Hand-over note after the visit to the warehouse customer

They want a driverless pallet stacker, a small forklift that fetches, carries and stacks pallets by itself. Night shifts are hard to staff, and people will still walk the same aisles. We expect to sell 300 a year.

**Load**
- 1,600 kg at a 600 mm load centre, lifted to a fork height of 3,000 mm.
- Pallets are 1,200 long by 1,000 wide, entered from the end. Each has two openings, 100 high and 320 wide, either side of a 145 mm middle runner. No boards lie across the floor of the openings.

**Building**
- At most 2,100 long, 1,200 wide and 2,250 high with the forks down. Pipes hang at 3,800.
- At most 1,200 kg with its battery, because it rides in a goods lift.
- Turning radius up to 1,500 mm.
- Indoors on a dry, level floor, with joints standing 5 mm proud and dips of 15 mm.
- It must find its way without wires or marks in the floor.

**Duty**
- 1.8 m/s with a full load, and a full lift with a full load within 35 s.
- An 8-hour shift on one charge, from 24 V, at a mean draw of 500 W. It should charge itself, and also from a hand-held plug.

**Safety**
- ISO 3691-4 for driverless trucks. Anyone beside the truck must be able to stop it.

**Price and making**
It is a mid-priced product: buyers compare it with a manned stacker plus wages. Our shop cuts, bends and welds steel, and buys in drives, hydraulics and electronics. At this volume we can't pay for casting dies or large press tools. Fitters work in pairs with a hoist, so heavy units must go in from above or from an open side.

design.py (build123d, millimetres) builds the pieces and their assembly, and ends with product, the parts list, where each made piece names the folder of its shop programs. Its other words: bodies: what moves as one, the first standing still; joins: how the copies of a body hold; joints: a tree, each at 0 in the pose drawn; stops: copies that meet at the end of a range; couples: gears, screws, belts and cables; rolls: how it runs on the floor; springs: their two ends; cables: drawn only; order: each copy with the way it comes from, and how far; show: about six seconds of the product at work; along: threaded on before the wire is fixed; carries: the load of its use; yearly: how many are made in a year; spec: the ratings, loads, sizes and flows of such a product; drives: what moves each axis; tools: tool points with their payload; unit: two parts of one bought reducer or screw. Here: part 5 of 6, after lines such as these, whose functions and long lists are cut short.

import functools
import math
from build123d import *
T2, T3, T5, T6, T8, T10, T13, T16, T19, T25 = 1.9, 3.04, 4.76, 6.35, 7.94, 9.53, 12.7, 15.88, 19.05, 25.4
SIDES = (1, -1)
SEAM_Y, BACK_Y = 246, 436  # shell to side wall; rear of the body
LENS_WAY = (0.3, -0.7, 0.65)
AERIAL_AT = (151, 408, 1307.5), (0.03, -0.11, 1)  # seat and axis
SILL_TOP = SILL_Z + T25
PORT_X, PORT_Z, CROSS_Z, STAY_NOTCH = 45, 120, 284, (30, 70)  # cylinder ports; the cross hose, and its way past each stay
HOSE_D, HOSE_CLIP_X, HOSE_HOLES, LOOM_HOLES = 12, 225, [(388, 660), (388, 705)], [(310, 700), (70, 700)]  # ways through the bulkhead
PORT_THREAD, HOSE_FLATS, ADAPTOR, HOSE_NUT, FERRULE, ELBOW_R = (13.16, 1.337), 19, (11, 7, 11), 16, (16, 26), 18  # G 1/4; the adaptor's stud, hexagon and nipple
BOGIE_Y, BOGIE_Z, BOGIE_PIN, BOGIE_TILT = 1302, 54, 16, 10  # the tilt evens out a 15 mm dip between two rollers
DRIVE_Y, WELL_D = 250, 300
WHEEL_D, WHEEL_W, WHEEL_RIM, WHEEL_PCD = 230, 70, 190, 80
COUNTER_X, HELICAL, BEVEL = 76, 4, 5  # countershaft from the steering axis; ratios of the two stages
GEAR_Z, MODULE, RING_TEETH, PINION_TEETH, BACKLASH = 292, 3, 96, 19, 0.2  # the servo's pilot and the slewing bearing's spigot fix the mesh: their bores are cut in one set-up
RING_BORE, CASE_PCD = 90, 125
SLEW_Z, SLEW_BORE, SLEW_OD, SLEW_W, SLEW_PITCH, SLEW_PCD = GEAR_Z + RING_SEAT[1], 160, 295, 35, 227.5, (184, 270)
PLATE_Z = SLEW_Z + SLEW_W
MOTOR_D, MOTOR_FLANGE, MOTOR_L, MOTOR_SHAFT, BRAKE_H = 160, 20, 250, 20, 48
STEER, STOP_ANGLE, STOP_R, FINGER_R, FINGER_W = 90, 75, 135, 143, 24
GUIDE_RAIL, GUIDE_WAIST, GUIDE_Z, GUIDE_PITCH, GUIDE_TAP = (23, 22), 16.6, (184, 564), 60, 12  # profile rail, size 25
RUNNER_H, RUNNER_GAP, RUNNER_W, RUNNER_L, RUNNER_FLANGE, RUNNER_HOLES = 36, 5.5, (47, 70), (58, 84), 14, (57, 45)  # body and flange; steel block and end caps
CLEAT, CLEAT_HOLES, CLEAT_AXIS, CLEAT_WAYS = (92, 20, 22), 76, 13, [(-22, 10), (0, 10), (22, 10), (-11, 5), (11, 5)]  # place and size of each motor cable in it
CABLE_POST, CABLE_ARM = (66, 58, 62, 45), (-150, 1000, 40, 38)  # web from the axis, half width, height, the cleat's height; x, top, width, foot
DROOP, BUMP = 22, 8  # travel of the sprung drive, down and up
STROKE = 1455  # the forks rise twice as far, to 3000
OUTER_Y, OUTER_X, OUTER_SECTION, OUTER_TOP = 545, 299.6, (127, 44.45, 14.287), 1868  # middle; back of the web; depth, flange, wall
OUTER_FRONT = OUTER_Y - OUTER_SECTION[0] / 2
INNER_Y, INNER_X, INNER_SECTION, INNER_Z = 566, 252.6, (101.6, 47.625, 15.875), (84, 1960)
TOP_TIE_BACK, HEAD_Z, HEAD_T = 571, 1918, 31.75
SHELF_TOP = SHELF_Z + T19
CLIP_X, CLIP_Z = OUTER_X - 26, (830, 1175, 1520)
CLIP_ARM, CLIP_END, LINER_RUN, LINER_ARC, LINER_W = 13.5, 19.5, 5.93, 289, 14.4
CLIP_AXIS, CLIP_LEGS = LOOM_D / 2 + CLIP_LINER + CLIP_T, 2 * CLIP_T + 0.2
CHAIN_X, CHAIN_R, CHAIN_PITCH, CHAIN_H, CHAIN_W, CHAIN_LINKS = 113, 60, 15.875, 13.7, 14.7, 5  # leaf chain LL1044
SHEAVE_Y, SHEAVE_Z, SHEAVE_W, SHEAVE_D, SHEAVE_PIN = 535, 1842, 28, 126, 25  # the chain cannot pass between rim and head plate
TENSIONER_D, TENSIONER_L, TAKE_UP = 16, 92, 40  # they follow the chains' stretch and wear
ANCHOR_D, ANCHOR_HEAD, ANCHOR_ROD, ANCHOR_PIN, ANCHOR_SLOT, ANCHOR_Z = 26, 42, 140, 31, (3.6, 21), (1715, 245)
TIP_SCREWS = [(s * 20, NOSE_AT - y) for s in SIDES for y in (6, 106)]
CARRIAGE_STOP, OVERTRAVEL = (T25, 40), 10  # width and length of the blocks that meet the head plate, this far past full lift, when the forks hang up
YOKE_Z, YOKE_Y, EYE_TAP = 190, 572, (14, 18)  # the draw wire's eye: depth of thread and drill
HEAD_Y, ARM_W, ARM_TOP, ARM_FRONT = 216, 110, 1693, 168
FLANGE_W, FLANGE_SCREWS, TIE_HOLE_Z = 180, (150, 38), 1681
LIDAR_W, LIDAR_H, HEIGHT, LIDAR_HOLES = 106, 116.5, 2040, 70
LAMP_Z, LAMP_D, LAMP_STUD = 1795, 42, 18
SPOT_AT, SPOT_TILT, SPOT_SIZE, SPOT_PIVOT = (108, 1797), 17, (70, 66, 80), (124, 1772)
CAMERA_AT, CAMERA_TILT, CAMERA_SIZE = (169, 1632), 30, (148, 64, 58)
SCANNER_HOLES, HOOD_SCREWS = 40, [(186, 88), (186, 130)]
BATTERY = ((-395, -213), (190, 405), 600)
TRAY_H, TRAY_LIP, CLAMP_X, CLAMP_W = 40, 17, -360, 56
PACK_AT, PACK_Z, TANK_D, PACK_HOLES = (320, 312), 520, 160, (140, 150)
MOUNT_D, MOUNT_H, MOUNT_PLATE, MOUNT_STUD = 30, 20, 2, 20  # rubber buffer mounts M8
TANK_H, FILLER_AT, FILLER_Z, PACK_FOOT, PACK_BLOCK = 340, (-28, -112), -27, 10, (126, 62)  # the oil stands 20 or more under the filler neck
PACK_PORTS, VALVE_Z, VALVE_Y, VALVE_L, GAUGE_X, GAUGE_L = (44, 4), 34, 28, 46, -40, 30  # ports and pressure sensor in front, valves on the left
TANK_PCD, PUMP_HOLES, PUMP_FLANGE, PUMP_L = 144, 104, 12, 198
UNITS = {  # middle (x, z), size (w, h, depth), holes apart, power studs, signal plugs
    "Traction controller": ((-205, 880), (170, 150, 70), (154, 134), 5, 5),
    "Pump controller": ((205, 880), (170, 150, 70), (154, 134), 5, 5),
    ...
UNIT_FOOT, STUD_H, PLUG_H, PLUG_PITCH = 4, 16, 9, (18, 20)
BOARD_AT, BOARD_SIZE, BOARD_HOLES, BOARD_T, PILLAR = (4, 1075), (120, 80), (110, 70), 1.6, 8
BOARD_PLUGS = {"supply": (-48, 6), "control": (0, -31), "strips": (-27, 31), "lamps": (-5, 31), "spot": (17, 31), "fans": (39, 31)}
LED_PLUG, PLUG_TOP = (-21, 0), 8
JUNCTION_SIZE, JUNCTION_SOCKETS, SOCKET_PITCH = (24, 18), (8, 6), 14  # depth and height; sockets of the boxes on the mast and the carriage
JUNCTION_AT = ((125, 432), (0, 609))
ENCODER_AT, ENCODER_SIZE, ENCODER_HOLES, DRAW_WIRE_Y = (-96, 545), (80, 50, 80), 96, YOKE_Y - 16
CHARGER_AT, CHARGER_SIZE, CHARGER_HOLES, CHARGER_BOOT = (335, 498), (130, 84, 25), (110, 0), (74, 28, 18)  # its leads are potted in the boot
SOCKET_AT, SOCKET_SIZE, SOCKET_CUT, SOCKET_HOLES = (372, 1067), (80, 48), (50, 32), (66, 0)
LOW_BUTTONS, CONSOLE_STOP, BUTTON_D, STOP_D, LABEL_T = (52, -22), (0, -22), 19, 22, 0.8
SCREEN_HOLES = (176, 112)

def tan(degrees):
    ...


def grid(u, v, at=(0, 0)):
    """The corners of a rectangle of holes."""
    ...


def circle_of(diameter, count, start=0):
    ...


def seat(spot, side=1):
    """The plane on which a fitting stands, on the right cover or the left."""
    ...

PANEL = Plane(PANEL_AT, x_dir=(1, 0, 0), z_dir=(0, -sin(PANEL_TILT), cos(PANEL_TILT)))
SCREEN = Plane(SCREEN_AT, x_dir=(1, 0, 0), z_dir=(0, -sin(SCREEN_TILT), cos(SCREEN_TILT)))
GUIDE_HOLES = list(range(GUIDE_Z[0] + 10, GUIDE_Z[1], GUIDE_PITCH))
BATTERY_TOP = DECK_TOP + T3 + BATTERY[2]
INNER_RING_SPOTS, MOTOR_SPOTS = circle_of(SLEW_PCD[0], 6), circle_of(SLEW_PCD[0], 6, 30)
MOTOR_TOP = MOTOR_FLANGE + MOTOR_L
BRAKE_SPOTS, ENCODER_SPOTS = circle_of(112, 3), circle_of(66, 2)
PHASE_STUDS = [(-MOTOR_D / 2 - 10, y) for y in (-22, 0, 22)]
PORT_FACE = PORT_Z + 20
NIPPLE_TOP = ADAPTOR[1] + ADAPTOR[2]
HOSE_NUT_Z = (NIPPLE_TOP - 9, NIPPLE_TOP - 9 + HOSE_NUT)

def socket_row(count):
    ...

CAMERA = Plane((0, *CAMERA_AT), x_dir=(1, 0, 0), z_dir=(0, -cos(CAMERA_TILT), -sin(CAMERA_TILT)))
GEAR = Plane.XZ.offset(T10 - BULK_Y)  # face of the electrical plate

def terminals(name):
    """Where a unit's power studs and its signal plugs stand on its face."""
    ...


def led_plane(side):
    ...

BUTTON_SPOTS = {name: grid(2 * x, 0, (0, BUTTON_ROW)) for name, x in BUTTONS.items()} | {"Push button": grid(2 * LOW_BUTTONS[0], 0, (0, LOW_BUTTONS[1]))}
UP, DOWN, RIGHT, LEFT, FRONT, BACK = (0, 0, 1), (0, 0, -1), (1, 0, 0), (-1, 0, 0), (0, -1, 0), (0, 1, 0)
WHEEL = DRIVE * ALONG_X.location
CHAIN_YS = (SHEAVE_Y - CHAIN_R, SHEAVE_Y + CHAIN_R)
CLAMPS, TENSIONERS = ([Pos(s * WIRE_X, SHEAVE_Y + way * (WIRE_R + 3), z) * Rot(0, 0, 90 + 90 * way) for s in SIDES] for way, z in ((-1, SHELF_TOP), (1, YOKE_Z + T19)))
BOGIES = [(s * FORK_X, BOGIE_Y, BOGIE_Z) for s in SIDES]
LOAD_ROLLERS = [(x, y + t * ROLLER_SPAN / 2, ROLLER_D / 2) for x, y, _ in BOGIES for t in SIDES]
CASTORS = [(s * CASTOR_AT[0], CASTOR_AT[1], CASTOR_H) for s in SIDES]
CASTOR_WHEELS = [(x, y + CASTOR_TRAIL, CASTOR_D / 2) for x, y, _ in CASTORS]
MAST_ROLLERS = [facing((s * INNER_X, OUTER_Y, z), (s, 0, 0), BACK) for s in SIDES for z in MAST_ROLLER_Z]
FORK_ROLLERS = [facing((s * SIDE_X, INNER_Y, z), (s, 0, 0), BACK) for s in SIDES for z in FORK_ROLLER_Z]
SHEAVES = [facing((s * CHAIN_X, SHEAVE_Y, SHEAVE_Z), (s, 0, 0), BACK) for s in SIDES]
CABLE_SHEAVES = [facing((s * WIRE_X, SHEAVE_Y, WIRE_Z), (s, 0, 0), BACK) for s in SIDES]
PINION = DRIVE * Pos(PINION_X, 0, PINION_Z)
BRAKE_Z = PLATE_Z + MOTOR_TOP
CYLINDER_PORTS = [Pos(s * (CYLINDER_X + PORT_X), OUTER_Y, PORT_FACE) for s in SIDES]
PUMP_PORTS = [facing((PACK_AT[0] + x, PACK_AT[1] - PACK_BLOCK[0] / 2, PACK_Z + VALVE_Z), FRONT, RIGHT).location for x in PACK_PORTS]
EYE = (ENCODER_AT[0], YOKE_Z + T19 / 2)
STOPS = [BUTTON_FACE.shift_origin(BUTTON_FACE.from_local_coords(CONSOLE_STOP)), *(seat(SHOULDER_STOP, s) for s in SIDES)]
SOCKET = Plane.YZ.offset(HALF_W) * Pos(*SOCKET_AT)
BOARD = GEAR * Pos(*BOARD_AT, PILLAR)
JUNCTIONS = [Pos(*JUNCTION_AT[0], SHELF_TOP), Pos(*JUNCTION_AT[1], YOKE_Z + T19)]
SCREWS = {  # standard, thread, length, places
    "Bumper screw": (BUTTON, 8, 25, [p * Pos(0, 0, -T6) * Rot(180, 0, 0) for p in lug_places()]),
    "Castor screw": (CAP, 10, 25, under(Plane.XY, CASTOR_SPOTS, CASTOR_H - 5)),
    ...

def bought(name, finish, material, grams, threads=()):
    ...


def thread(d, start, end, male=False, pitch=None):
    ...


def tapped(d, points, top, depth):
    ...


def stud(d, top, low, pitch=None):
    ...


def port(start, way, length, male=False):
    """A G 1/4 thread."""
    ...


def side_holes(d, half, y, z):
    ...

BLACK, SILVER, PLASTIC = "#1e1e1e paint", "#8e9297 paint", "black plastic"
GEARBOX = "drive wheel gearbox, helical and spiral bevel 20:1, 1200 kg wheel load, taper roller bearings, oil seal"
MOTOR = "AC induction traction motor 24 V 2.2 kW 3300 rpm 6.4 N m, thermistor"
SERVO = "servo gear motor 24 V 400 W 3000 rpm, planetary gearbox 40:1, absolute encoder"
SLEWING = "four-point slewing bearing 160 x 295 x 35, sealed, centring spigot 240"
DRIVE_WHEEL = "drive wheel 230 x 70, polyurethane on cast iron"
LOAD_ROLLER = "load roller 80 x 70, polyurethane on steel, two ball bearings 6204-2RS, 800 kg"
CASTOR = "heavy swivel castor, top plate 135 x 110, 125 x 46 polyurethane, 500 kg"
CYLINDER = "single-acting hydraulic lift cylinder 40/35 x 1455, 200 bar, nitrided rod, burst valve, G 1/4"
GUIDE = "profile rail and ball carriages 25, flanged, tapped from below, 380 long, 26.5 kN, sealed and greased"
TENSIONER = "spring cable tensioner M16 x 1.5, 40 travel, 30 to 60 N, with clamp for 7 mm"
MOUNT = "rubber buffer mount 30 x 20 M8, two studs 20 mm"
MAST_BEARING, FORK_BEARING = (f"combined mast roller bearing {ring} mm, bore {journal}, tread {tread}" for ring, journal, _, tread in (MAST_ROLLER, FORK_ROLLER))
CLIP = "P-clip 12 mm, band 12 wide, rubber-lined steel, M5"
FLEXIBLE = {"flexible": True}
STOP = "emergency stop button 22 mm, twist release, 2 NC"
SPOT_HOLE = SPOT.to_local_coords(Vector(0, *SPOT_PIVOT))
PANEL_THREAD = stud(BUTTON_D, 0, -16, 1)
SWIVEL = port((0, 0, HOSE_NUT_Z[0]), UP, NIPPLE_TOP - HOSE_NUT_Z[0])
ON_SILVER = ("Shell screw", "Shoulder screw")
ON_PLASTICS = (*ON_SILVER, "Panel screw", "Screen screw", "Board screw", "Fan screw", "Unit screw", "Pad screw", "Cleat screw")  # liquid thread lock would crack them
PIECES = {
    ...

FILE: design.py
    "Load roller": bought(LOAD_ROLLER, "#2a2a2a plastic", "polyurethane", 950),
    "Load roller bearings": bought(LOAD_ROLLER, "steel", "bearing steel", 260),
    "Spring pin": bought("spring pin ISO 8752 5 x 36", "blackened steel", "spring steel", 3.5),
    "Bogie circlip": bought("shaft circlip DIN 471 16 x 1, groove 15.2 x 1.1", "blackened steel", "spring steel", 0.8) | FLEXIBLE,
    "Sheave circlip": bought("shaft circlip DIN 471 25 x 1.2, groove 23.9 x 1.3", "blackened steel", "spring steel", 1.8) | FLEXIBLE,
    "Guide rail": bought(GUIDE, "steel", "bearing steel", 1220, tapped(6, [(0, z) for z in GUIDE_HOLES], GUIDE_TAP, GUIDE_TAP)),
    "Guide runner": bought(GUIDE, "steel", "bearing steel", 590, tapped(8, grid(*RUNNER_HOLES), RUNNER_H, RUNNER_FLANGE)),
    "Cable cleat": bought("split cable cleat for three 10 mm and two 5 mm cables", PLASTIC, "PA6", 38),
    "Castor plate": bought(CASTOR, "zinc steel", "steel", 780),
    "Castor fork": bought(CASTOR, "zinc steel", "steel", 750),
    "Castor wheel": bought(CASTOR, "#2a2a2a plastic", "polyurethane", 1500),
    "Safety edge": bought("safety switching edge 24 mm, EPDM, four-wire, 2100 long", "black rubber", "rubber EPDM", 950),
    "Slewing outer ring": bought(SLEWING, "steel", "bearing steel", 6600),
    "Slewing inner ring": bought(SLEWING, "steel", "bearing steel", 5600, tapped(10, INNER_RING_SPOTS + MOTOR_SPOTS, SLEW_W, SLEW_W)),
    "Gearbox case": bought(GEARBOX, "dark grey paint", "cast iron", 13500, tapped(10, circle_of(CASE_PCD, 6, 30), GEAR_Z, 17)),
    "Gearbox input": bought(GEARBOX, "steel", "steel", 330),
    "Gearbox countershaft": bought(GEARBOX, "steel", "steel", 2300),
    "Gearbox output": bought(GEARBOX, "steel", "steel", 3200, tapped(12, circle_of(WHEEL_PCD, 5), 40, 18)),
    "Wheel centre": bought(DRIVE_WHEEL, "dark grey paint", "cast iron", 4900),
    "Drive tyre": bought(DRIVE_WHEEL, "#2a2a2a plastic", "polyurethane", 1100),
    "Traction motor": bought(MOTOR, "aluminium", "steel", 19000, tapped(6, BRAKE_SPOTS, MOTOR_TOP, 15)),
    "Traction rotor": bought(MOTOR, "steel", "steel", 8500),
    "Traction brake": bought("spring-applied brake 20 N m, 24 V 30 W", "zinc steel", "steel", 3400, tapped(3, ENCODER_SPOTS, BRAKE_H, 8)),

    "Traction encoder": bought("two-channel safety encoder SIL 2, 24 V, 1024 lines, hollow shaft 20", PLASTIC, "aluminium", 200),
    "Steering servo": bought(SERVO, "black paint", "aluminium", 3400),
    "Steering shaft": bought(SERVO, "steel", "steel", 600, tapped(6, [(0, 0)], 17, 16.5)),
    "Pinion key": bought("feather key 6 x 6 x 25, round ends", "steel", "steel C45", 6.7),
    "Proximity sensor": bought("inductive proximity sensor M12, 24 V, 8 mm range", "nickel", "brass", 25, stud(12, -0.5, -33, 1)),
    "Mast roller shim": bought("shim ring 50 x 62 x 1, steel, DIN 988", "steel", "steel", 8),
    "Carriage roller shim": bought("shim ring 35 x 45 x 1, steel, DIN 988", "steel", "steel", 5),
    "Mast roller hub": bought(MAST_BEARING, "steel", "bearing steel", 420),
    "Mast roller": bought(MAST_BEARING, "steel", "bearing steel", 880),
    "Carriage roller hub": bought(FORK_BEARING, "steel", "bearing steel", 220),
    "Carriage roller": bought(FORK_BEARING, "steel", "bearing steel", 440),
    "Cylinder barrel": bought(CYLINDER, BLACK, "steel", 11500, port((PORT_X, 0, PORT_FACE), DOWN, ADAPTOR[0] + 2)),
    "Hose adaptor": bought("hydraulic adaptor G 1/4 to G 1/4 with 60 degree cone and captive seal, 400 bar", "zinc steel", "steel", 30, port((0, 0, 0), DOWN, ADAPTOR[0], True) + port((0, 0, NIPPLE_TOP), DOWN, ADAPTOR[2], True)),
    "Hose end": bought("swaged hose end DN6, straight, G 1/4 swivel nut, 225 bar", "zinc steel", "steel", 55, SWIVEL),
    "Hose elbow": bought("swaged hose end DN6, 90 degrees, G 1/4 swivel nut, 225 bar", "zinc steel", "steel", 70, SWIVEL),
    "Cylinder rod": bought(CYLINDER, "blackened steel", "steel", 12200, tapped(12, [(0, 0)], HEAD_Z, 26)),
    "Sheave bearing inner ring": bought("double-row ball bearing 3305-2RS, 25 x 62 x 25.4", "steel", "bearing steel", 130),
    "Sheave bearing outer ring": bought("double-row ball bearing 3305-2RS, 25 x 62 x 25.4", "steel", "bearing steel", 220),
    "Cable sheave screw": bought("shoulder screw ISO 7379 12 x 30, M10", "blackened steel", "steel", 50, stud(10, 0, -15)),
    "Anchor pin": bought("leaf chain anchor pin 5.05 x 31 with head and cross hole, hardened", "blackened steel", "alloy steel 42CrMo4", 5.6),
    "Split pin": bought("split pin 1.2 x 10, zinc-plated steel, legs opened at fitting", "zinc steel", "mild steel", 0.06) | FLEXIBLE,
    "Chain end": bought("leaf chain LL1044, 15.875 pitch, 44 kN, end links", "blackened steel", "steel", 75),
    "Anchor nut": {"bought": "ISO4032 M12", "finish": "blackened steel"},
    "Anchor lock nut": {"bought": "ISO4032 M12", "finish": "blackened steel"},
    "Levelling nut": {"bought": "ISO4032 M6", "finish": "blackened steel"},
    "Cable clamp": bought("strain-relief cable clamp for 7 mm, M8 stud", PLASTIC, "steel", 45, stud(8, 0, -14)),
    "Tensioner barrel": bought(TENSIONER, "zinc steel", "steel", 80, stud(TENSIONER_D, 0, -T19, 1.5)),
    "Tensioner plunger": bought(TENSIONER, PLASTIC, "steel", 70),
    "Loom clip": bought(CLIP, "zinc steel", "zinc steel", 5.9),
    "Loom clip liner": bought(CLIP, "black rubber", "rubber", 1.3) | FLEXIBLE,
    "Mast junction box": bought("sensor distribution box, 7 x M8 and a 12-core trunk lead, 24 V, IP67", PLASTIC, "PA6", 120),
    "Carriage junction box": bought("sensor distribution box, 6 x M8, 24 V, IP67", PLASTIC, "PA6", 100),
    "Height encoder": bought("draw-wire absolute encoder 3 m, CANopen, 24 V", "aluminium", "aluminium", 650),
    "Wire eye": bought("eye bolt M6 of the draw wire", "zinc steel", "steel", 9, stud(6, 0, -12)),
    "Tip sensor": bought("photoelectric fork tip sensor 24 V, in its guard", PLASTIC, "aluminium", 220, tapped(4, TIP_SCREWS, 0, 8)),
    "Heel sensor": bought("photoelectric pallet sensor M18, 24 V", "nickel", "brass", 60, stud(18, -0.5, -49, 1)),
    "Safety scanner": bought("safety laser scanner 270 degrees, switched fields, OSSD pair and Ethernet, 24 V 4 W", "#1a1a1a plastic", "aluminium", 280, tapped(3, grid(SCANNER_HOLES, 0), 0, 8)),
    "Navigation lidar": bought("navigation lidar 360 degrees, 30 m, Ethernet, 24 V 10 W", "#3a3c3e paint", "aluminium", 800, tapped(5, grid(LIDAR_HOLES, LIDAR_HOLES), 10, 10)),
    "Signal lamp": bought("LED signal lamp 24 V 1 W, M16", "#262626 plastic", "PC", 45, stud(16, 0, -LAMP_STUD, 1.5)),
    "Spot lamp": bought("blue LED warning spot lamp 24 V 6 W", BLACK, "aluminium", 420, side_holes(6, SPOT_SIZE[0] / 2, SPOT_HOLE.Y, SPOT_HOLE.Z)),
    "Obstacle camera": bought("3D obstacle camera 24 V 6 W, Ethernet", "#1a1a1a plastic", "aluminium", 520, side_holes(5, CAMERA_SIZE[0] / 2, 0, 0)),
    "Battery": bought("LiFePO4 battery 24 V 173 Ah with protection BMS and thermistors, steel case", "dark grey paint", "steel", 60000),
    "Pump manifold": bought("hydraulic gear pump 4.2 cm3 on its manifold: check valve, relief valve 170 bar, proportional lowering valve 24 V, pressure sensor", "aluminium", "aluminium", 5200,
                            tapped(6, grid(PUMP_HOLES, PUMP_HOLES), PACK_BLOCK[1], 16) + [t for x in PACK_PORTS for t in port((x, -PACK_BLOCK[0] / 2, VALVE_Z), BACK, ADAPTOR[0] + 2)]),
    "Oil tank": bought("oil tank 6 l with filler neck, breather cap, screw-in strainer and drain cock, holding 4.8 l of oil", "white plastic", "HDPE", 5250, tapped(5, circle_of(TANK_PCD, 4), 0, 12)),
    "Pack mount lower plate": bought(MOUNT, "zinc steel", "zinc steel", 18.4, stud(8, 0, -MOUNT_STUD)),
    "Pack mount upper plate": bought(MOUNT, "zinc steel", "zinc steel", 18.4, stud(8, MOUNT_H, MOUNT_H + MOUNT_STUD)),
    "Pack mount rubber": bought(MOUNT, "black rubber", "rubber, 55 shore a", 12.7) | FLEXIBLE,
    "Pack nut": {"bought": "ISO7040 M8", "finish": "zinc steel"},
    "Pump motor": bought("AC pump motor 24 V 3 kW with encoder", "black paint", "steel", 13000),
    "Motor controller": bought("AC motor controller 24 V 250 A, CANopen, safe torque off, with a valve output", PLASTIC, "aluminium", 1700),
    "Steering drive": bought("servo drive 24 V 60 A, CANopen, safe torque off", PLASTIC, "aluminium", 600),
    "Main contactor": bought("main contactor 24 V 250 A lasting, 600 A for a minute, with mirror contact", PLASTIC, "PA6", 450),
    "Main fuse": bought("main fuse 250 A in its holder", PLASTIC, "PA6", 150),
    "Steering fuse": bought("bolt-on fuse 60 A in its holder", PLASTIC, "PA6", 70),
    "Control fuse": bought("bolt-on fuse 23 A in its holder", PLASTIC, "PA6", 70),
    "Robot controller": bought("mobile robot controller with Wi-Fi and IMU, 24 V 40 W", "aluminium", "aluminium", 1500),
    "Safety controller": bought("safety controller PL d, 24 V 8 W: 12 two-channel inputs, edge evaluator, speed and angle monitor, 8 safe outputs of 2 A", "yellow plastic", "PC", 750),
    "Precharge resistor": bought("precharge resistor 10 ohm 100 W in an aluminium case", "aluminium", "aluminium", 110),
    "Terminal strip": bought("plug-in terminal strip, 10 ways, 24 V 10 A", "grey plastic", "PA6", 140),
    "Ethernet switch": bought("Ethernet switch, 7 ports with 24 V power over Ethernet, 5 W", "dark grey paint", "aluminium", 350),
    "Converter": bought("isolated DC-DC converter 24 V to 24 V 200 W, fused outputs", "aluminium", "aluminium", 550),
    "Board pillar": bought("male-female hexagon standoff M3 x 8 + 5, 5.5 across flats, brass", "brass", "brass", 1.8, stud(3, 0, -5) + tapped(3, [(0, 0)], PILLAR, 6)),
    "Fan": bought("axial fan 80 x 80 x 25, 24 V 2 W, 64 m3/h", PLASTIC, "PBT", 85),
    "Speaker": bought("speaker 66 mm, 8 ohm 5 W", PLASTIC, "steel", 110),
    "Charging block": bought("charging contact block 24 V 100 A, two poles, with potted leads", PLASTIC, "PA6", 480),
    "Charging socket": bought("panel charging socket 24 V 100 A", "#101820 plastic", "PA6", 160),
    "Touchscreen": bought("touchscreen panel 7 inch, 24 V 6 W", "#1c1c1e plastic", "ABS", 520, tapped(3, grid(*SCREEN_HOLES), 4.6, 4.6)),
    "Key switch": bought("key switch 19 mm, 24 V", "stainless steel", "stainless steel", 35, PANEL_THREAD),
    "Service socket": bought("service socket 19 mm with dust cap", "#707274 plastic", "PA6", 22, PANEL_THREAD),
    "Lit button": bought("lit push button 19 mm, 24 V", "stainless steel", "stainless steel", 20, PANEL_THREAD),
    "Push button": bought("push button 19 mm, 24 V", "#606264 plastic", "PA6", 18, PANEL_THREAD),
    "Sensor nut": bought("lock nut M12 x 1", "nickel", "brass", 4, [thread(12, (0, 0, 0), (0, 0, -4), pitch=1)]),
    "Heel sensor nut": bought("lock nut M18 x 1", "nickel", "brass", 8, [thread(18, (0, 0, 0), (0, 0, -4), pitch=1)]),
    "Grommet": bought("rubber grommet for a 14 mm hole, 14 x 9, long sleeve", "black rubber", "rubber EPDM", 1.5),
    "Loom grommet": bought("rubber grommet for an 18 mm hole, 18 x 14, long sleeve", "black rubber", "rubber EPDM", 3),
    "Large grommet": bought("rubber grommet for a 30 mm hole, 30 x 24, long sleeve", "black rubber", "rubber EPDM", 7),
    "Cover rest": bought("self-adhesive rubber strip 12 x 8, EPDM, 870 long", "black rubber", "rubber EPDM", 95),
    "Lamp nut": bought("hexagon weld nut M16 x 1.5, DIN 929", BLACK, "steel", 28, [thread(16, (0, 0, 0), (0, 0, -13), pitch=1.5)]),
    "Panel nut": bought("panel nut M19 x 1", "nickel", "brass", 4, [thread(BUTTON_D, (0, 0, 0), (0, 0, -3), pitch=1)]),
    "Stop button": bought(STOP, "#e9b617 plastic", "PA6", 40, stud(STOP_D, 0, -15, 1.5)),
    "Stop mushroom": bought(STOP, "#d81e32 plastic", "PA6", 12),
    "Stop nut": bought("panel nut M22 x 1.5", "grey plastic", "PA6", 3, [thread(STOP_D, (0, 0, 0), (0, 0, -5), pitch=1.5)]),
    "Stop label": bought("yellow legend disc 50 mm for a stop button", "#e9b617 plastic", "PC", 2),
    "Aerial": bought("Wi-Fi rod aerial, bulkhead mount M6", PLASTIC, "ABS", 14, stud(6, 0, -12, 0.75)),
    "Aerial nut": bought("panel nut M6 x 0.75", "nickel", "brass", 1.5, [thread(6, (0, 0, 0), (0, 0, -3), pitch=0.75)]),
    **{name: {"bought": f"{standard} M{d}x{length}" + (" with nylon locking patch" if name in ON_PLASTICS else " with thread lock"), "finish": "steel" if name in ON_SILVER else "blackened steel"}
       for name, (standard, d, length, _) in SCREWS.items()},
    "Shell screw": bought("flanged button head screw M5 x 10 with nylon locking patch", "steel", "steel", 2.6, stud(5, 0, -SCREWS["Shell screw"][2])),
    "Levelling screw": bought("fully threaded socket cap screw M6 x 65", "blackened steel", "steel", 15, stud(6, 0, -SCREWS["Levelling screw"][2])),
}


# ---------------------------------------------------------------- bodies and joints
def copies(name, *numbers):
    """Copies by their numbers; all of a screw's if none is given."""
    return [f"{name}-{k}" for k in numbers or range(1, len(SCREWS[name][3]) + 1)]


def each(count, *names):
    return [copy for name in names for copy in copies(name, *range(1, count + 1))]


def joined(how, first, *others):
    return [[other, first, how] for other in others]


def hinge(name, carrier, point, axis, **more):
    return {"name": name, "type": "hinge", "on": carrier, "moves": name, "at": list(point), "axis": list(axis), **more}


def slide(name, carrier, moves, point, travel, **more):
    return {"name": name, "type": "slide", "on": carrier, "moves": moves, "at": list(point), "axis": list(UP), "range": list(travel), **more}


HANDS = list(enumerate(("right", "left"), 1))
BODIES = {
    "chassis": ["Deck-1"],
    "drive plate": [*each(1, "Drive plate", "Slewing outer ring", "Steering servo"), *each(2, "Slide plate", "Slide gusset"), *each(4, "Guide runner"), "Sensor lug-3", "Proximity sensor-3", "Sensor nut-3",
                    *copies("Runner screw"), *copies("Outer ring screw"), *copies("Steering stop screw"), *copies("Servo screw")],
    "drive unit": [*each(1, "Slewing inner ring", "Ring gear", "Gearbox case", "Traction motor", "Traction brake", "Traction encoder", "Steering finger", "Cable post"), "Cable cleat-2", *copies("Cleat screw", 3, 4), *copies("Cable post screw"),
                   *copies("Ring gear screw"), *copies("Gearbox screw"), *copies("Motor screw"), *copies("Finger screw"), *copies("Brake screw"), *copies("Motor encoder screw")],
    "pinion": each(1, "Steering shaft", "Steering pinion", "Pinion key", "Pinion washer", "Pinion screw"),
    "drive wheel": [*each(1, "Gearbox output", "Wheel centre", "Drive tyre"), *copies("Wheel screw")],
    "countershaft": ["Gearbox countershaft-1"],
    "rotor": each(1, "Gearbox input", "Traction rotor"),
    "inner mast": [*each(1, "Right inner upright", "Left inner upright", "Top tie", "Head plate", "Foot tie"), *each(4, "Sheave hanger", "Mast roller stub", "Mast roller shim", "Mast roller hub", "Sheave spacer"),
                   *each(2, "Cam strip", "Speed cam", "Cylinder rod", "Rod screw", "Sheave pin", "Sheave circlip", "Spring pin", "Sheave bearing inner ring", "Cable sheave screw"), *copies("Strip screw"), *copies("Cam screw")],
    "carriage": [*each(1, "Carriage plate", "Chain yoke", "Carriage junction box", "Wire eye"), *each(2, "Carriage side", "Carriage stop", "Fork top", "Fork nose", "Fork conduit", "Tip sensor", "Heel sensor", "Tensioner barrel"),
                 *each(4, "Fork side", "Carriage roller stub", "Carriage roller shim", "Carriage roller hub"), *each(2, "Heel sensor nut"), *copies("Tip sensor screw"),
                 *(c for name in ("Junction screw", "Chain anchor", "Anchor pin", "Split pin", "Chain end", "Anchor nut", "Anchor lock nut") for c in copies(name, 3, 4))],
    **{f"{hand} castor": [f"Castor fork-{k}"] for k, hand in HANDS},
    **{f"{hand} castor wheel": [f"Castor wheel-{k}"] for k, hand in HANDS},
    **{f"{hand} bogie": [c for name in ("Rocker", "Roller axle", "Load roller bearings") for c in copies(name, 2 * k - 1, 2 * k)] for k, hand in HANDS},
    **{f"{hand} chain sheave": [f"Chain sheave-{k}", f"Sheave bearing outer ring-{k}"] for k, hand in HANDS},
    **{f"{hand} cable sheave": [f"Cable sheave-{k}"] for k, hand in HANDS},
    **{f"{hand} tensioner": [f"Tensioner plunger-{k}"] for k, hand in HANDS},
    **{f"{name.lower()} {k}": [f"{name}-{k}"] for name in ("Load roller", "Mast roller", "Carriage roller") for k in range(1, 5)},
}
JOINTS = [
    slide("suspension", "chassis", "drive plate", (0, DRIVE_Y, PLATE_Z), (-DROOP, BUMP)),
    hinge("steering", "drive plate", (0, DRIVE_Y, SLEW_Z), UP, moves="drive unit", range=[-STEER, STEER]),
    hinge("pinion", "drive plate", PINION.position, UP),
    hinge("traction", "drive unit", WHEEL.position, RIGHT, moves="drive wheel"),
    hinge("countershaft", "drive unit", (COUNTER_X, DRIVE_Y, GEAR_Z), UP),
    hinge("rotor", "drive unit", (0, DRIVE_Y, PLATE_Z), UP),
    slide("lift", "chassis", "inner mast", (0, OUTER_Y, HEAD_Z), (0, STROKE)),
    slide("carriage", "inner mast", "carriage", (0, INNER_Y, YOKE_Z), (0, STROKE + OVERTRAVEL)),
    *(slide(f"{hand} tensioner", "carriage", f"{hand} tensioner", TENSIONERS[k - 1].position, (0, TAKE_UP), holds_by="load") for k, hand in HANDS),  # the cable draws it out against its spring
    *(hinge(f"{hand} castor", "chassis", CASTORS[k - 1], UP) for k, hand in HANDS),
    *(hinge(f"{hand} castor wheel", f"{hand} castor", CASTOR_WHEELS[k - 1], RIGHT) for k, hand in HANDS),
    *(hinge(f"{hand} bogie", "chassis", BOGIES[k - 1], RIGHT, range=[-BOGIE_TILT, BOGIE_TILT], holds_by="load") for k, hand in HANDS),  # they rock freely, and the floor sets them
    *(hinge(f"load roller {k + 1}", f"{HANDS[k // 2][1]} bogie", p, RIGHT) for k, p in enumerate(LOAD_ROLLERS)),
    *(hinge(f"mast roller {k}", "inner mast", p.origin, RIGHT) for k, p in enumerate(MAST_ROLLERS, 1)),
    *(hinge(f"carriage roller {k}", "carriage", p.origin, RIGHT) for k, p in enumerate(FORK_ROLLERS, 1)),
    *(hinge(f"{hand} chain sheave", "inner mast", SHEAVES[k - 1].origin, RIGHT) for k, hand in HANDS),
    *(hinge(f"{hand} cable sheave", "inner mast", CABLE_SHEAVES[k - 1].origin, RIGHT) for k, hand in HANDS),
]
JOINS = [
    *joined("weld", "Deck-1", *each(1, "Bulkhead", "Front skirt", "Right skirt", "Left skirt", "Right wall", "Left wall", "Battery tray")),
    *joined("weld", "Bulkhead-1", *each(1, "Right skirt", "Left skirt", "Right wall", "Left wall", "Middle sill", "Pack bracket"), *each(2, "Outer sill", "Leg", "Mast stay")),
    *joined("weld", "Right wall-1", *copies("Cover tab", 1, 2, 3, 7, 8, 11, 12), "Pack bracket-1", "LED bracket-1"),
    *joined("weld", "Left wall-1", *copies("Cover tab", 4, 5, 6, 9, 10, 14, 15), "LED bracket-2"),
    *joined("weld", "Front skirt-1", *each(4, "Bumper lug")), ["Bumper lug-5", "Right skirt-1", "weld"], ["Bumper lug-6", "Left skirt-1", "weld"],
    *(j for k in (1, 2) for j in (
        *joined("weld", f"Outer sill-{k}", f"Leg-{k}", f"Outer upright-{k}", f"Mast stay-{k}", f"Cover tab-{10 + 3 * k}"),
        *joined("weld", f"Leg-{k}", "Middle sill-1", f"Outer upright-{k}", *copies("Leg cheek", 2 * k - 1, 2 * k)),
        *(j for cheek in copies("Leg cheek", 2 * k - 1, 2 * k) for j in joined("weld", cheek, *copies("Bogie stop", 2 * k - 1, 2 * k))),
        *joined("weld", f"Outer upright-{k}", f"Mast stay-{k}", "Anchor shelf-1", f"Upright cap-{k}", *copies("Flange bar", 2 * k - 1, 2 * k)),
        [f"Flange bar-{2 * k}", "Lower tie-1", "weld"],
        *(j for rocker in copies("Rocker", 2 * k - 1, 2 * k) for j in joined("press", rocker, *copies("Roller axle", 2 * k - 1, 2 * k))),
        [f"Sheave bearing outer ring-{k}", f"Chain sheave-{k}", "press"],
        *joined("weld", f"Carriage side-{k}", "Chain yoke-1", f"Carriage stop-{k}", *copies("Carriage roller stub", 2 * k - 1, 2 * k)),
        [f"Slide gusset-{k}", f"Slide plate-{k}", "weld"], [f"Spring pin-{k}", f"Sheave hanger-{k + 1}", "press"], [f"Fork conduit-{k}", f"Fork side-{k + 1}", "weld"],
        *joined("weld", f"Fork top-{k}", f"Fork nose-{k}", *copies("Fork side", 2 * k - 1, 2 * k)),
        *joined("weld", f"Fork nose-{k}", *copies("Fork side", 2 * k - 1, 2 * k)))),
    *joined("weld", "Anchor shelf-1", "Lower tie-1", *each(2, "Cable hoop", "Sensor lug")),
    *joined("weld", "Drive plate-1", "Sensor lug-3", *each(2, "Slide plate", "Slide gusset")),
    ["Gearbox input-1", "Traction rotor-1", "press"],  # pressed to the shaft's shoulder; the key carries the torque
    *joined("weld", "Head plate-1", *each(1, "Right inner upright", "Left inner upright", "Top tie"), *each(4, "Sheave hanger")),
    *joined("weld", "Right inner upright-1", "Foot tie-1", *copies("Mast roller stub", 1, 2)),
    *joined("weld", "Left inner upright-1", "Foot tie-1", *copies("Mast roller stub", 3, 4)),
    *joined("weld", "Carriage plate-1", "Chain yoke-1", *each(2, "Carriage side", "Fork top"), *each(4, "Fork side")),
    # An anchor's pin is a light drive fit, kept by its head and split pin, and the end link swings on it
    *(j for k in range(1, 5) for j in ([f"Anchor pin-{k}", f"Chain anchor-{k}", "press"], [f"Chain end-{k}", f"Anchor pin-{k}", "linked"],
                                      *([f"{name} hub-{k}", f"{name} stub-{k}", "press"] for name in ("Mast roller", "Carriage roller")))),
    *joined("weld", "Sensor arm-1", *each(1, "Arm flange", "Camera bracket", "Head disc")),
    *joined("weld", "Sensor column-1", *each(1, "Column foot", "Column cap"), *each(2, "Lamp nut")),
    *([f"Grommet-{k}", wall, "press"] for k, wall in enumerate(each(1, "Right scanner hood", "Left scanner hood", "Camera bracket", "Sensor column"), 1)),
    *joined("press", "Bulkhead-1", *each(4, "Large grommet")), *joined("press", "Deck-1", *copies("Large grommet", 5, 6)),
    ["Loom grommet-1", "Anchor shelf-1", "press"], ["Loom grommet-2", "Lower tie-1", "press"],
    ["Guard cap-1", "Right guard-1", "weld"], ["Guard cap-2", "Left guard-1", "weld"],
    ["Safety edge-1", "Bumper plate-1", "glue"],  # its foot clips over the rim on a bead of adhesive
    ["Foot strip-1", "Front shell-1", "glue"], ["Battery pad-1", "Battery clamp-1", "glue"], ["Cover rest-1", "Bulkhead-1", "glue"],
    ["Right lens-1", "Right shoulder-1", "glue"], ["Left lens-1", "Left shoulder-1", "glue"],
]


# ---------------------------------------------------------------- order of assembly
def put(names, way=None, travel=200):
    step = {"put": [names] if isinstance(names, str) else list(names)}
    return step | ({"from": [round(v, 4) for v in way], "travel": travel} if way else {})


def both(names, travel=200, way=1):
    """The first half of the copies from the right and the second from the left, or the other way round."""
    half = len(names) // 2
    return [put(names[:half], (way, 0, 0), travel), put(names[half:], (-way, 0, 0), travel)]


def lead(names, *moves):
    """Several straight moves, from its place outward."""
    return put(names) | {"path": [list(move) for move in moves]}


def drive(name, *numbers, travel=None):
    """Screws go in along their axes."""
    _, _, length, places = SCREWS[name]
    ways = {}
    for k in numbers or range(1, len(places) + 1):
        ways.setdefault(tuple(round(v, 4) for v in Plane(places[k - 1]).z_dir), []).append(f"{name}-{k}")
    return [put(names, way, travel or length + 12) for way, names in ways.items()]


def group(name, steps, way, travel):
    return [{"group": name, "steps": steps}, put("@" + name, way, travel)]


def two(name, k):
    return copies(name, 2 * k - 1, 2 * k)


def bogie_steps(k):
    return [put(f"Rocker-{2 * k}"), put(two("Roller axle", k), RIGHT, 30),
            *(put([f"Load roller bearings-{n}", f"Load roller-{n}"], RIGHT, 100) for n in (2 * k - 1, 2 * k)), put(f"Rocker-{2 * k - 1}", RIGHT, 30)]


def anchor_steps(k):
    return group(f"anchor {k}", [put(f"Chain anchor-{k}"), put(f"Anchor lock nut-{k}", DOWN, 140), put(f"Chain end-{k}", UP, 40), put(f"Anchor pin-{k}", RIGHT, 40), put(f"Split pin-{k}", UP, 20)], UP, 130) + [put(f"Anchor nut-{k}", DOWN, 100)]


def sheave_steps(k, inward):
    wheel = [put(f"Chain sheave-{k}"), put([f"Sheave bearing outer ring-{k}", f"Sheave bearing inner ring-{k}"], (-inward[0], 0, 0), 40),
             put(f"Sheave spacer-{2 * k - 1}", (-inward[0], 0, 0), 20), put(f"Sheave spacer-{2 * k}", inward, 20)]
    return [*group(f"sheave {k}", wheel, BACK, 150), put(f"Sheave pin-{k}", inward, 80), put(f"Sheave circlip-{k}", (-inward[0], 0, 0), 20),
            put(f"Cable sheave-{k}", FRONT, 130), put(f"Cable sheave screw-{k}", inward, 40), put(f"Spring pin-{k}", inward, 45)]


def stop_steps(k):
    way = STOPS[k - 1].z_dir
    return [put(f"Stop label-{k}", way, 30), put([f"Stop button-{k}", f"Stop mushroom-{k}"], way, 70), put(f"Stop nut-{k}", -way, 50)]


CHASSIS_STEPS = [
    put("Deck-1"), put("Bulkhead-1", BACK), put("Front skirt-1", DOWN), *both(["Right skirt-1", "Left skirt-1"]), *both(["Right wall-1", "Left wall-1"]),
    put(each(6, "Bumper lug"), DOWN), put(each(2, "Leg"), BACK), put("Middle sill-1", UP), put(each(2, "Outer sill"), BACK, 300),
    put(each(4, "Leg cheek"), UP), put(each(4, "Bogie stop"), UP),
    *(step for k, way in ((1, RIGHT), (2, LEFT)) for step in group(f"upright {k}", [put(f"Outer upright-{k}"), put(two("Flange bar", k), way, 50)], UP, 1300)),
    put(each(2, "Mast stay"), UP, 1250), put(each(2, "Upright cap"), UP, 50), put("Anchor shelf-1", FRONT), put("Lower tie-1", FRONT), put(each(2, "Cable hoop", "Sensor lug"), UP),
    put("Battery tray-1", FRONT, 450), put("Pack bracket-1", FRONT, 450), put(each(2, "LED bracket"), UP),
    put(copies("Cover tab", 1, 2, 3, 7, 8, 11, 12, 13), RIGHT, 50), put(copies("Cover tab", 4, 5, 6, 9, 10, 14, 15, 16), LEFT, 50),
]
MOTOR_STEPS = [put(each(1, "Traction motor", "Traction rotor")), put("Gearbox input-1", DOWN, 50)]  # the shaft's brake end stands on the anvil, so that no bearing takes the force
DRIVE_STEPS = [
    put("Drive plate-1"), put(each(2, "Slide plate"), BACK, 100), put(each(2, "Slide gusset"), FRONT, 100), put("Sensor lug-3", UP, 50),
    *(put([f"Guide rail-{k}", *two("Guide runner", k)], BACK, 50) for k, _ in HANDS), *drive("Runner screw"),
    put(each(1, "Slewing outer ring", "Slewing inner ring"), DOWN, 80), *drive("Outer ring screw"),
    put("Ring gear-1", DOWN, 80), *drive("Ring gear screw"),
    put(each(1, "Steering servo", "Steering shaft"), UP, 100), *drive("Servo screw", travel=250),
    put("Pinion key-1", RIGHT, 60), put("Steering pinion-1", DOWN, 60), put("Pinion washer-1", DOWN, 30), *drive("Pinion screw"),
    put(each(1, "Gearbox case", "Gearbox countershaft", "Gearbox output"), DOWN, 80), *drive("Gearbox screw", travel=120),
    put(each(1, "Wheel centre", "Drive tyre"), LEFT), *drive("Wheel screw"),
    *group("motor", MOTOR_STEPS, UP, 300), *drive("Motor screw"),
    lead("Steering finger-1", (0, 0, 30), (-120, 0, 0)), *drive("Finger screw"), *drive("Steering stop screw"), put("Proximity sensor-3", LEFT, 70), put("Sensor nut-3", LEFT, 40),
    put("Traction brake-1", UP, 80), *drive("Brake screw"), put("Cable post-1", UP, 40), *drive("Cable post screw"), put("Traction encoder-1", UP, 80), *drive("Motor encoder screw"),
    put("Cable cleat-2", LEFT, 40), *drive("Cleat screw", 3, 4),
]
CARRIAGE_STEPS = [
    put("Carriage plate-1"), put("Chain yoke-1", FRONT), *both(each(2, "Carriage side")), *both(each(2, "Carriage stop"), 80, -1),
    *both(each(4, "Carriage roller stub"), 220), put(each(4, "Fork side"), DOWN), put(each(2, "Fork nose"), BACK), lead(each(2, "Fork top"), (0, 40, 0), (0, 0, 450)), put(each(2, "Fork conduit"), DOWN, 80),
    *both(each(4, "Carriage roller shim"), 220), *(put([f"Carriage roller hub-{k}", f"Carriage roller-{k}"], RIGHT if k < 3 else LEFT, 220) for k in range(1, 5)),
    put(each(2, "Tip sensor"), DOWN, 80), *drive("Tip sensor screw"), put(each(2, "Heel sensor"), FRONT, 120), put(each(2, "Heel sensor nut"), FRONT, 120),
    put("Carriage junction box-1", FRONT, 120), *drive("Junction screw", 3, 4), put("Wire eye-1", FRONT, 80),
    *(put([f"Tensioner barrel-{k}", f"Tensioner plunger-{k}"], UP, 420) for k, _ in HANDS), *anchor_steps(3), *anchor_steps(4),
]
MAST_STEPS = [
    put("Head plate-1"), put("Top tie-1", FRONT), put(each(1, "Right inner upright", "Left inner upright"), BACK), put("Foot tie-1", FRONT), put(each(4, "Sheave hanger"), BACK),
    *both(each(4, "Mast roller stub")), *both(each(4, "Mast roller shim")), *(put([f"Mast roller hub-{k}", f"Mast roller-{k}"], RIGHT if k < 3 else LEFT) for k in range(1, 5)),
    put(each(2, "Cam strip"), FRONT), *drive("Strip screw"), put(each(2, "Speed cam"), FRONT), *drive("Cam screw"), *sheave_steps(1, LEFT), *sheave_steps(2, RIGHT),
    *group("carriage", CARRIAGE_STEPS, DOWN, 520),
]
HEAD_STEPS = [
    put("Sensor arm-1"), put("Arm flange-1", BACK, 50), put("Camera bracket-1", DOWN, 100), put("Head disc-1", UP, 50),
    *group("column", [put("Column foot-1"), put("Sensor column-1", UP, 50), put(each(2, "Lamp nut"), UP, 100), put("Column cap-1", UP, 50)], UP, 50), *drive("Column screw", travel=100),
    put("Grommet-3", BACK, 20), put("Grommet-4", FRONT, 40), *both(each(2, "Signal lamp"), 60), put("Spot bracket-1", FRONT, 100), *drive("Spot bracket screw"), put("Spot lamp-1", FRONT, 120), *drive("Spot pivot screw"),
    put("Camera hood-1", FRONT, 120), put("Obstacle camera-1", CAMERA.z_dir, 120), *drive("Camera screw"), put(each(3, "Levelling spring"), UP, 50), put(each(3, "Levelling nut"), UP, 20),
    *group("lidar", [put("Levelling plate-1"), put("Navigation lidar-1", UP, 50), *drive("Lidar screw")], UP, 60), *drive("Levelling screw"),
]
PACK_STEPS = [put("Pump manifold-1"), put("Oil tank-1", DOWN, TANK_H), *drive("Tank screw", travel=70), put(copies("Hose adaptor", 3, 4), FRONT, 80)]
ELECTRIC_STEPS = [
    put("Electrical plate-1"), put([*each(2, "Motor controller", "Main contactor"), *each(1, *list(UNITS)[4:]), *each(4, "Board pillar")], FRONT, 130), *drive("Unit screw"),
    put("Cable arm-1", FRONT, 130), *drive("Cable arm screw"), put("Cable cleat-1", UP, 40), *drive("Cleat screw", 1, 2),
    put("Output board-1", FRONT, 130), *drive("Board screw", 1, 2, 3, 4),
]
CONSOLE_STEPS = [
    put("Console hood-1"), put("Touchscreen-1", SCREEN.z_dir, 80), *drive("Screen screw"),
    *(put(f"{name}-{k}", seat(AERIAL_AT, s).z_dir * way, 40) for name, way in (("Aerial", 1), ("Aerial nut", -1)) for k, s in enumerate(SIDES, 1)),
]
BUTTON_STEPS = [
    put("Button plate-1"), put(each(2, *BUTTON_SPOTS), PANEL.z_dir, 50), put(each(8, "Panel nut"), -PANEL.z_dir, 50), *stop_steps(1),
]
ORDER = [  # each weldment is finished and painted before anything is fitted to it; chains, hoses and cables go in before the covers
    *CHASSIS_STEPS,
    put([*each(4, "Large grommet"), "Loom grommet-2"], FRONT, 40), put([*copies("Large grommet", 5, 6), "Loom grommet-1", "Cover rest-1"], UP, 40),
    *(step for k, _ in HANDS for step in (
        *group(f"bogie {k}", bogie_steps(k), DOWN, 120), put(f"Bogie pin-{k}", RIGHT if k == 1 else LEFT, 150), put(f"Bogie circlip-{k}", LEFT if k == 1 else RIGHT, 20),
        put(f"Castor shim-{k}", DOWN, 150), put([f"Castor {part}-{k}" for part in ("plate", "fork", "wheel")], DOWN, 150))), *drive("Castor screw", travel=160),
    *group("bumper", [put("Bumper plate-1"), {"put": ["Safety edge-1"], "in_place": "threaded"}], FRONT, 650),  # the edge is bent round the rim and pushed on from one end
    *drive("Bumper screw"), put(each(4, "Guide post"), UP), *drive("Post screw"),  # so far the chassis stands on trestles
    *group("drive unit", DRIVE_STEPS, UP, 500), *drive("Guide rail screw"),
    put(each(4, "Drive spring"), UP, 300), put(each(4, "Spring cap"), UP, 300), *drive("Spring cap screw"),
    *(put([f"Loom clip-{k}", f"Loom clip liner-{k}"], RIGHT if k < 4 else BACK, 150 if k < 4 else 30) for k in range(1, 6)), *drive("Clip screw"), put("Height encoder-1", BACK, 200), *drive("Encoder screw"),
    *group("fork scanner", [put("Fork scanner bracket-1"), put("Safety scanner-3", BACK, 80), *drive("Scanner screw", 5, 6)], BACK, 200), *drive("Scanner bracket screw"),
    put("Mast junction box-1", UP, 100), *drive("Junction screw", 1, 2),
    put(each(2, "Cable clamp"), UP, 100), *anchor_steps(1), *anchor_steps(2),
    *(put([f"Cylinder barrel-{k}", f"Cylinder rod-{k}"], UP, 60) for k, _ in HANDS), *both(each(2, "Cylinder strap"), 120), *drive("Strap screw"),
    put(each(2, "Hose adaptor"), UP, 40), put(each(2, "Hose end"), UP, 40),
    *group("inner mast", MAST_STEPS, UP, 1950), *drive("Rod screw"), *both(each(2, "Wear pad"), 120), *drive("Pad screw"), lead(each(2, "Proximity sensor"), (0, -30, 0), (0, 0, 120)),
    lead(each(2, "Sensor nut"), (0, -25, 0), (0, 0, 120)),
    *(put([f"Pack mount {part}-{k}" for part in ("lower plate", "rubber", "upper plate")], UP, 40) for k in range(1, 5)),
    {"group": "pack", "steps": PACK_STEPS}, lead("@pack", (0, 0, TANK_H + MOUNT_STUD + 5), (0, -450, 0)), put(each(4, "Pack nut"), UP, 80), put(each(2, "Hose elbow"), FRONT, 40),
    lead("Pump motor-1", (0, 0, 40), (0, -400, 0)), *drive("Pump motor screw", travel=PUMP_L + 30),
    {"group": "electrics", "steps": ELECTRIC_STEPS}, lead("@electrics", (0, 0, 15), (0, -450, 0)), *drive("Plate screw"),
    put("Charging block-1", LEFT, 60), *drive("Charging block screw"), put("Charging socket-1", RIGHT, 70), *drive("Socket screw"),
    lead("Battery-1", (0, 0, TRAY_LIP), (0, -450, 0)), *group("battery clamp", [put("Battery clamp-1"), put("Battery pad-1", DOWN, 20)], UP, 60), *drive("Battery clamp screw"),
    *group("right fan", [put("Right fan bracket-1"), put(["Fan-1", "Speaker-1"], BACK, 40), *drive("Fan screw", 1, 2, 3, 4), *drive("Speaker screw")], FRONT, 200),
    *group("left fan", [put("Left fan bracket-1"), put("Fan-2", BACK, 40), *drive("Fan screw", 5, 6, 7, 8)], FRONT, 200), *drive("Fan bracket screw"),
    put(copies("Board pillar", 5, 6, 7, 8), led_plane(1).z_dir, 60), put(each(2, "LED board"), led_plane(1).z_dir, 60), *drive("Board screw", 5, 6, 7, 8),
    *group("sensor head", HEAD_STEPS, FRONT, 200), *drive("Arm screw"),
    *(step for k, hand in HANDS for step in group(f"{hand} scanner", [put(f"{hand.title()} scanner hood-1"), put(f"Grommet-{k}", RIGHT if k == 1 else LEFT, 140), put(f"Safety scanner-{k}", DOWN, 60), *drive("Scanner screw", 2 * k - 1, 2 * k)], RIGHT if k == 1 else LEFT, 200)),
    *drive("Scanner hood screw"),
    *(step for k, hand in HANDS for step in group(f"{hand} guard", [put(f"{hand.title()} guard-1"), put(f"Guard cap-{k}", UP, 30)], RIGHT if k == 1 else LEFT, 200)), *drive("Guard screw"),
    put("Cover rail-1", FRONT, 350), put(each(2, "Rail spacer"), FRONT, 80), *drive("Rail screw", travel=90),
    put(each(1, "Right console bracket", "Left console bracket"), UP, 200), *drive("Console bracket screw", travel=150),
    *group("shell", [put("Front shell-1"), put("Foot strip-1", FRONT, 40)], FRONT, 350), *drive("Shell screw"),
    *(step for k, hand in HANDS for step in group(f"{hand} shoulder", [put(f"{hand.title()} shoulder-1"), put(f"{hand.title()} lens-1", (-(3 - 2 * k) * LENS_WAY[0], -LENS_WAY[1], -LENS_WAY[2]), 120), *stop_steps(k + 1)], UP, 250)),
    *drive("Shoulder screw"), *group("console", CONSOLE_STEPS, UP, 130), *group("buttons", BUTTON_STEPS, PANEL.z_dir, 100), *drive("Panel screw"),
]


# ---------------------------------------------------------------- chains, hoses and cables
def cable(d, *route, finish="black rubber", radius=None):
    """A cable through corners, each rounded. It starts on the chassis; a body's name hands the corners after it to that body."""
    body, corners = "chassis", []
    for step in route:
        if isinstance(step, str):
            body = step
        else:
            corners.append((body, Vector(*step)))
    legs = [b - a for (_, a), (_, b) in zip(corners, corners[1:])]
    room = [leg.length * (0.95 if k in (0, len(legs) - 1) else 0.5) for k, leg in enumerate(legs)]
    through = [(*corners[0], legs[0])]
    for k, (body, spot) in enumerate(corners[1:-1]):
        a, b = legs[k].normalized(), legs[k + 1].normalized()
        cut = min((radius or 4 * d) * tan(a.get_angle(b) / 2), *room[k:k + 2])
        for point, way in ((spot - a * cut, a), (spot + b * cut, b)):
            if (point - through[-1][1]).length > 0.5:
                through.append((body, point, way))
    through.append((*corners[-1], legs[-1]))
    return {"d": d, "finish": finish, "through": [[body, [round(v, 1) for v in p], [round(v, 3) for v in way.normalized()]] for body, p, way in through]}


def point(place, *spot):
    return tuple(((place.location if isinstance(place, Plane) else place) * Pos(*spot)).position)


def terminal(name, k, power=False):
    (x, z), (_, _, depth), *_ = UNITS[name]
    u, v = terminals(name)[not power][k]
    return point(GEAR, x + u, z + v, depth + (STUD_H if power else PLUG_H))


FREE_PLUGS = {name: iter(range(unit[4])) for name, unit in UNITS.items()}


def plug(name):
    """A unit's next free plug: every lead has its own."""
    return terminal(name, next(FREE_PLUGS[name]))


def board_plug(name):
    return point(BOARD, *BOARD_PLUGS[name], BOARD_T + PLUG_TOP)


def off(end, lane):
    """From a terminal forward to a lane in front of the electrical plate."""
    return [end, (end[0], lane, end[2])]


def link(d, start, end, lane, **look):
    return cable(d, *off(start, lane), *off(end, lane)[::-1], **look)


def behind(place, spot, depth, run):
    """The way into the back of a fitting."""
    return [point(place, *spot, -depth - run), point(place, *spot, -depth)]

def box_plug(box, k, rise=14):
    """The way out of a junction box's socket."""
    return [point(JUNCTIONS[box], *socket_row(JUNCTION_SOCKETS[box])[k], JUNCTION_SIZE[1] + z) for z in (0, rise)]


def over_sheave(x, radius, height):
    return ["inner mast", (x, SHEAVE_Y - radius, height + radius), (x, SHEAVE_Y + radius, height + radius), "carriage"]


def above(spot, z):
    return (spot[0], spot[1], z)


def to_motor(start, y, x):
    """Through the fixed cleat, in a free loop that hangs on the steering axis, and through the cleat that turns with the motor."""
    y, top, turning = DRIVE_Y + y, CABLE_ARM[1] + CLEAT_AXIS, -CABLE_POST[0] - CLEAT_AXIS
    return [*off(start, y), *[(x, y, start[2])] * (x != start[0]), (x, y, top), (0, y, top), "drive unit", (0, y, 840), (turning, y, 770), (turning, y, BRAKE_Z + BRAKE_H + 16)]


def to_sill(start, lane, across, down):
    """Through the bulkhead, and down its back."""
    x, z = LOOM_HOLES[1][0] + across, LOOM_HOLES[1][1]
    return [*off(start, lane), (x, lane, 980), (x, 320, 780), (x, 375, z), (x, LOOM_Y, z), (x, LOOM_Y, down)]


def to_arm(start):
    """Behind the lower tie, to its grommet."""
    return [*start, (42, JUNCTION_AT[0][1] + 20, TIE_HOLE_Z + 18), (0, JUNCTION_AT[0][1] + 20, TIE_HOLE_Z)]


RED, ORANGE, GREY, GREEN = ({"finish": f"{colour} rubber"} for colour in ("red", "orange", "grey", "green"))
TRACTION, PUMP, CONTACTOR, SECOND, STEERING, FUSE, ROBOT, SAFETY, SWITCH, CONVERTER, STEERING_FUSE, CONTROL_FUSE, PRECHARGE, STRIP = UNITS
CHAIN_END = ANCHOR_PIN + CHAIN_LINKS * CHAIN_PITCH + 3
HOSE_Y, HOSE_R, LOOM_Y = BACK_Y + CLIP_AXIS, 50, 459
HOSE_STARTS = [point(p, 0, ELBOW_R + FERRULE[1], HOSE_NUT_Z[1] + ELBOW_R) for p in PUMP_PORTS]
HOSE_ENDS = [point(p, 0, 0, HOSE_NUT_Z[1] + FERRULE[1]) for p in CYLINDER_PORTS]
(HOSE_X, LEFT_HOSE_Z), (_, RIGHT_HOSE_Z) = HOSE_HOLES
POLES = [(BATTERY[0][1] - x, BATTERY[1][0] + 50, BATTERY_TOP + 24) for x in (35, 65)]
CHARGE_PLUG, BATTERY_CAN = (BATTERY[0][0] + 30, BATTERY[1][0] + 50, BATTERY_TOP + 14), (BATTERY[0][1] - 50, BATTERY[1][0] + 95, BATTERY_TOP + 14)
VALVE_COIL, GAUGE = (228, PACK_AT[1] + VALVE_Y, PACK_Z + VALVE_Z + 18), (PACK_AT[0] + GAUGE_X, 228, PACK_Z + VALVE_Z + 10)
LOOM, LOOM_START, LOOM_END = (CLIP_X + CLIP_ARM, OUTER_FRONT - CLIP_AXIS), (LOOM_HOLES[0][0], 385, 900), (232, 421, SHELF_TOP + 39)
COLUMN_Y = HEAD_Y + 19
CONSOLE_LEADS = {0: CONVERTER, 4: SAFETY}  # the right key switch and the reset button; the others go to the robot controller

# Rails. Power, 24 V from the 173 Ah battery through its plug, the 250 A fuse and two contactors in series, 35 mm2. The main contactor closes first, on the
#   precharge resistor that bridges the second; both open at a stop, and their mirror contacts are checked before each start:
#   traction controller (250 A) - traction motor; pump controller (250 A) - pump motor, its encoder, the lowering valve and the pressure sensor;
#   steering drive (60 A fuse, 10 mm2) - servo, its encoder and the home sensor.
#   The charging block and socket go to the battery's own charge port, 100 A, which its BMS keeps dead until a charger answers.
# Logic, 24 V 8 A from the converter through the terminal strip, fed ahead of the contactors by a 23 A fuse and 4 mm2, and switched on by the right key switch:
#   robot controller - CAN to the three drives, the battery and the height encoder; buttons, screen, aerials, speaker and fork sensors;
#   Ethernet switch - a lead each to the robot controller, the three scanners, the lidar and the camera, of which the last two take their power from it;
#   output board (2 A) - light strips, signal lamps, spot lamp and fans; the mast's 12-core trunk - supply, two cam sensors, four fork sensors and two lamp circuits.
# Stop circuit: the safety controller has an input pair for each stop button, each scanner, the safety edge, the cam sensors and the reset button. It reads the traction
#   encoder, which it repeats to the drive, and the steering angle, and from these limits the speed and picks the scanners' fields. It alone feeds the brake (1.3 A),
#   it breaks the lowering valve's lead, and it works both contactors and the safe torque off of each drive.
# The draw wire reads the carriage itself; lowering stops when the carriage stands while the valve is open, or the pressure falls under that of the empty forks.
# Logic and sensor cables have several cores, their return among them.
CABLES = [
    *(cable(CHAIN_H, (s * CHAIN_X, CHAIN_YS[0], ANCHOR_Z[0] + CHAIN_END), *over_sheave(s * CHAIN_X, CHAIN_R, SHEAVE_Z), (s * CHAIN_X, CHAIN_YS[1], ANCHOR_Z[1] + CHAIN_END),
            finish="blackened steel", radius=CHAIN_R) for s in SIDES),
    cable(1, (EYE[0], DRAW_WIRE_Y, SILL_TOP + ENCODER_SIZE[2] + 12), "carriage", (EYE[0], DRAW_WIRE_Y, EYE[1] - 7), finish="stainless steel"),
    # hoses DN6 to the two cylinders
    cable(HOSE_D, HOSE_STARTS[1], above(HOSE_STARTS[1], RIGHT_HOSE_Z), (HOSE_X, 282, RIGHT_HOSE_Z), (HOSE_X, OUTER_Y, RIGHT_HOSE_Z), above(HOSE_ENDS[0], CROSS_Z), HOSE_ENDS[0], radius=HOSE_R),
    cable(HOSE_D, HOSE_STARTS[0], above(HOSE_STARTS[0], LEFT_HOSE_Z), (HOSE_X, 304, LEFT_HOSE_Z), (HOSE_X, 500, LEFT_HOSE_Z), (HOSE_X, HOSE_Y, CROSS_Z), (HOSE_ENDS[1][0], HOSE_Y, CROSS_Z),
          above(HOSE_ENDS[1], CROSS_Z), HOSE_ENDS[1], radius=HOSE_R),
    # power
    cable(11, POLES[0], above(POLES[0], 900), (-150, 200, 900), *off(terminal(FUSE, 1, True), 200)[::-1], **RED),
    cable(11, POLES[1], above(POLES[1], 880), *off(terminal(TRACTION, 3, True), 240)[::-1]),
    link(11, terminal(FUSE, 0, True), terminal(SECOND, 0, True), 292, **RED), link(11, terminal(SECOND, 1, True), terminal(CONTACTOR, 1, True), 280, **RED),
    link(4, terminal(SECOND, 0, True), plug(PRECHARGE), 312, **RED), link(4, terminal(SECOND, 1, True), plug(PRECHARGE), 306, **RED),
    link(11, terminal(CONTACTOR, 0, True), terminal(TRACTION, 4, True), 285, **RED),
    link(11, terminal(CONTACTOR, 0, True), terminal(PUMP, 0, True), 285, **RED),
    link(11, terminal(TRACTION, 3, True), terminal(PUMP, 1, True), 212),
    link(6, terminal(CONTACTOR, 0, True), terminal(STEERING_FUSE, 1, True), 305, **RED), link(6, terminal(STEERING_FUSE, 0, True), terminal(STEERING, 0, True), 312, **RED),
    link(6, terminal(TRACTION, 3, True), terminal(STEERING, 1, True), 298),
    *(cable(10, *to_motor(start, y, start[0]), (x, DRIVE_Y + y, BRAKE_Z + 24), (x, DRIVE_Y + y, BRAKE_Z - 6), **ORANGE) for k, (x, y) in enumerate(PHASE_STUDS) for start in [terminal(TRACTION, k, True)]),
    *(cable(10, *off(terminal(PUMP, 2 + k, True), 250), (PACK_AT[0] + x, 250, 900), (PACK_AT[0] + x, PACK_AT[1], 900), (PACK_AT[0] + x, PACK_AT[1], PACK_Z + PACK_BLOCK[1] + PUMP_L + STUD_H), **ORANGE)
      for k, x in enumerate((30, 0, -30))),
    *(cable(9, (-408, CHARGER_AT[0] + y, CHARGER_AT[1] + CHARGER_BOOT[1] / 2), (-408, CHARGER_AT[0] + y, 860), above(CHARGE_PLUG, 860), CHARGE_PLUG, **look) for y, look in ((-25, RED), (25, {}))),
    cable(14, point(SOCKET, 0, 0, -42), (325, *SOCKET_AT), (325, 180, 980), above((CHARGE_PLUG[0], 180), 980), above(CHARGE_PLUG, 890), CHARGE_PLUG),
    # drives
    cable(5, *to_motor(plug(SAFETY), CLEAT_WAYS[3][0], -195)[:-1], (-CABLE_POST[0] - CLEAT_AXIS, DRIVE_Y - 11, BRAKE_Z + 24), (-63, DRIVE_Y - 11, BRAKE_Z + 24)),
    cable(5, *to_motor(plug(SAFETY), CLEAT_WAYS[4][0], -195), *((x, DRIVE_Y + y, BRAKE_Z + BRAKE_H + 16) for x, y in ((-110, 20), (-85, 75), (0, 75), (0, 42))), **GREY),
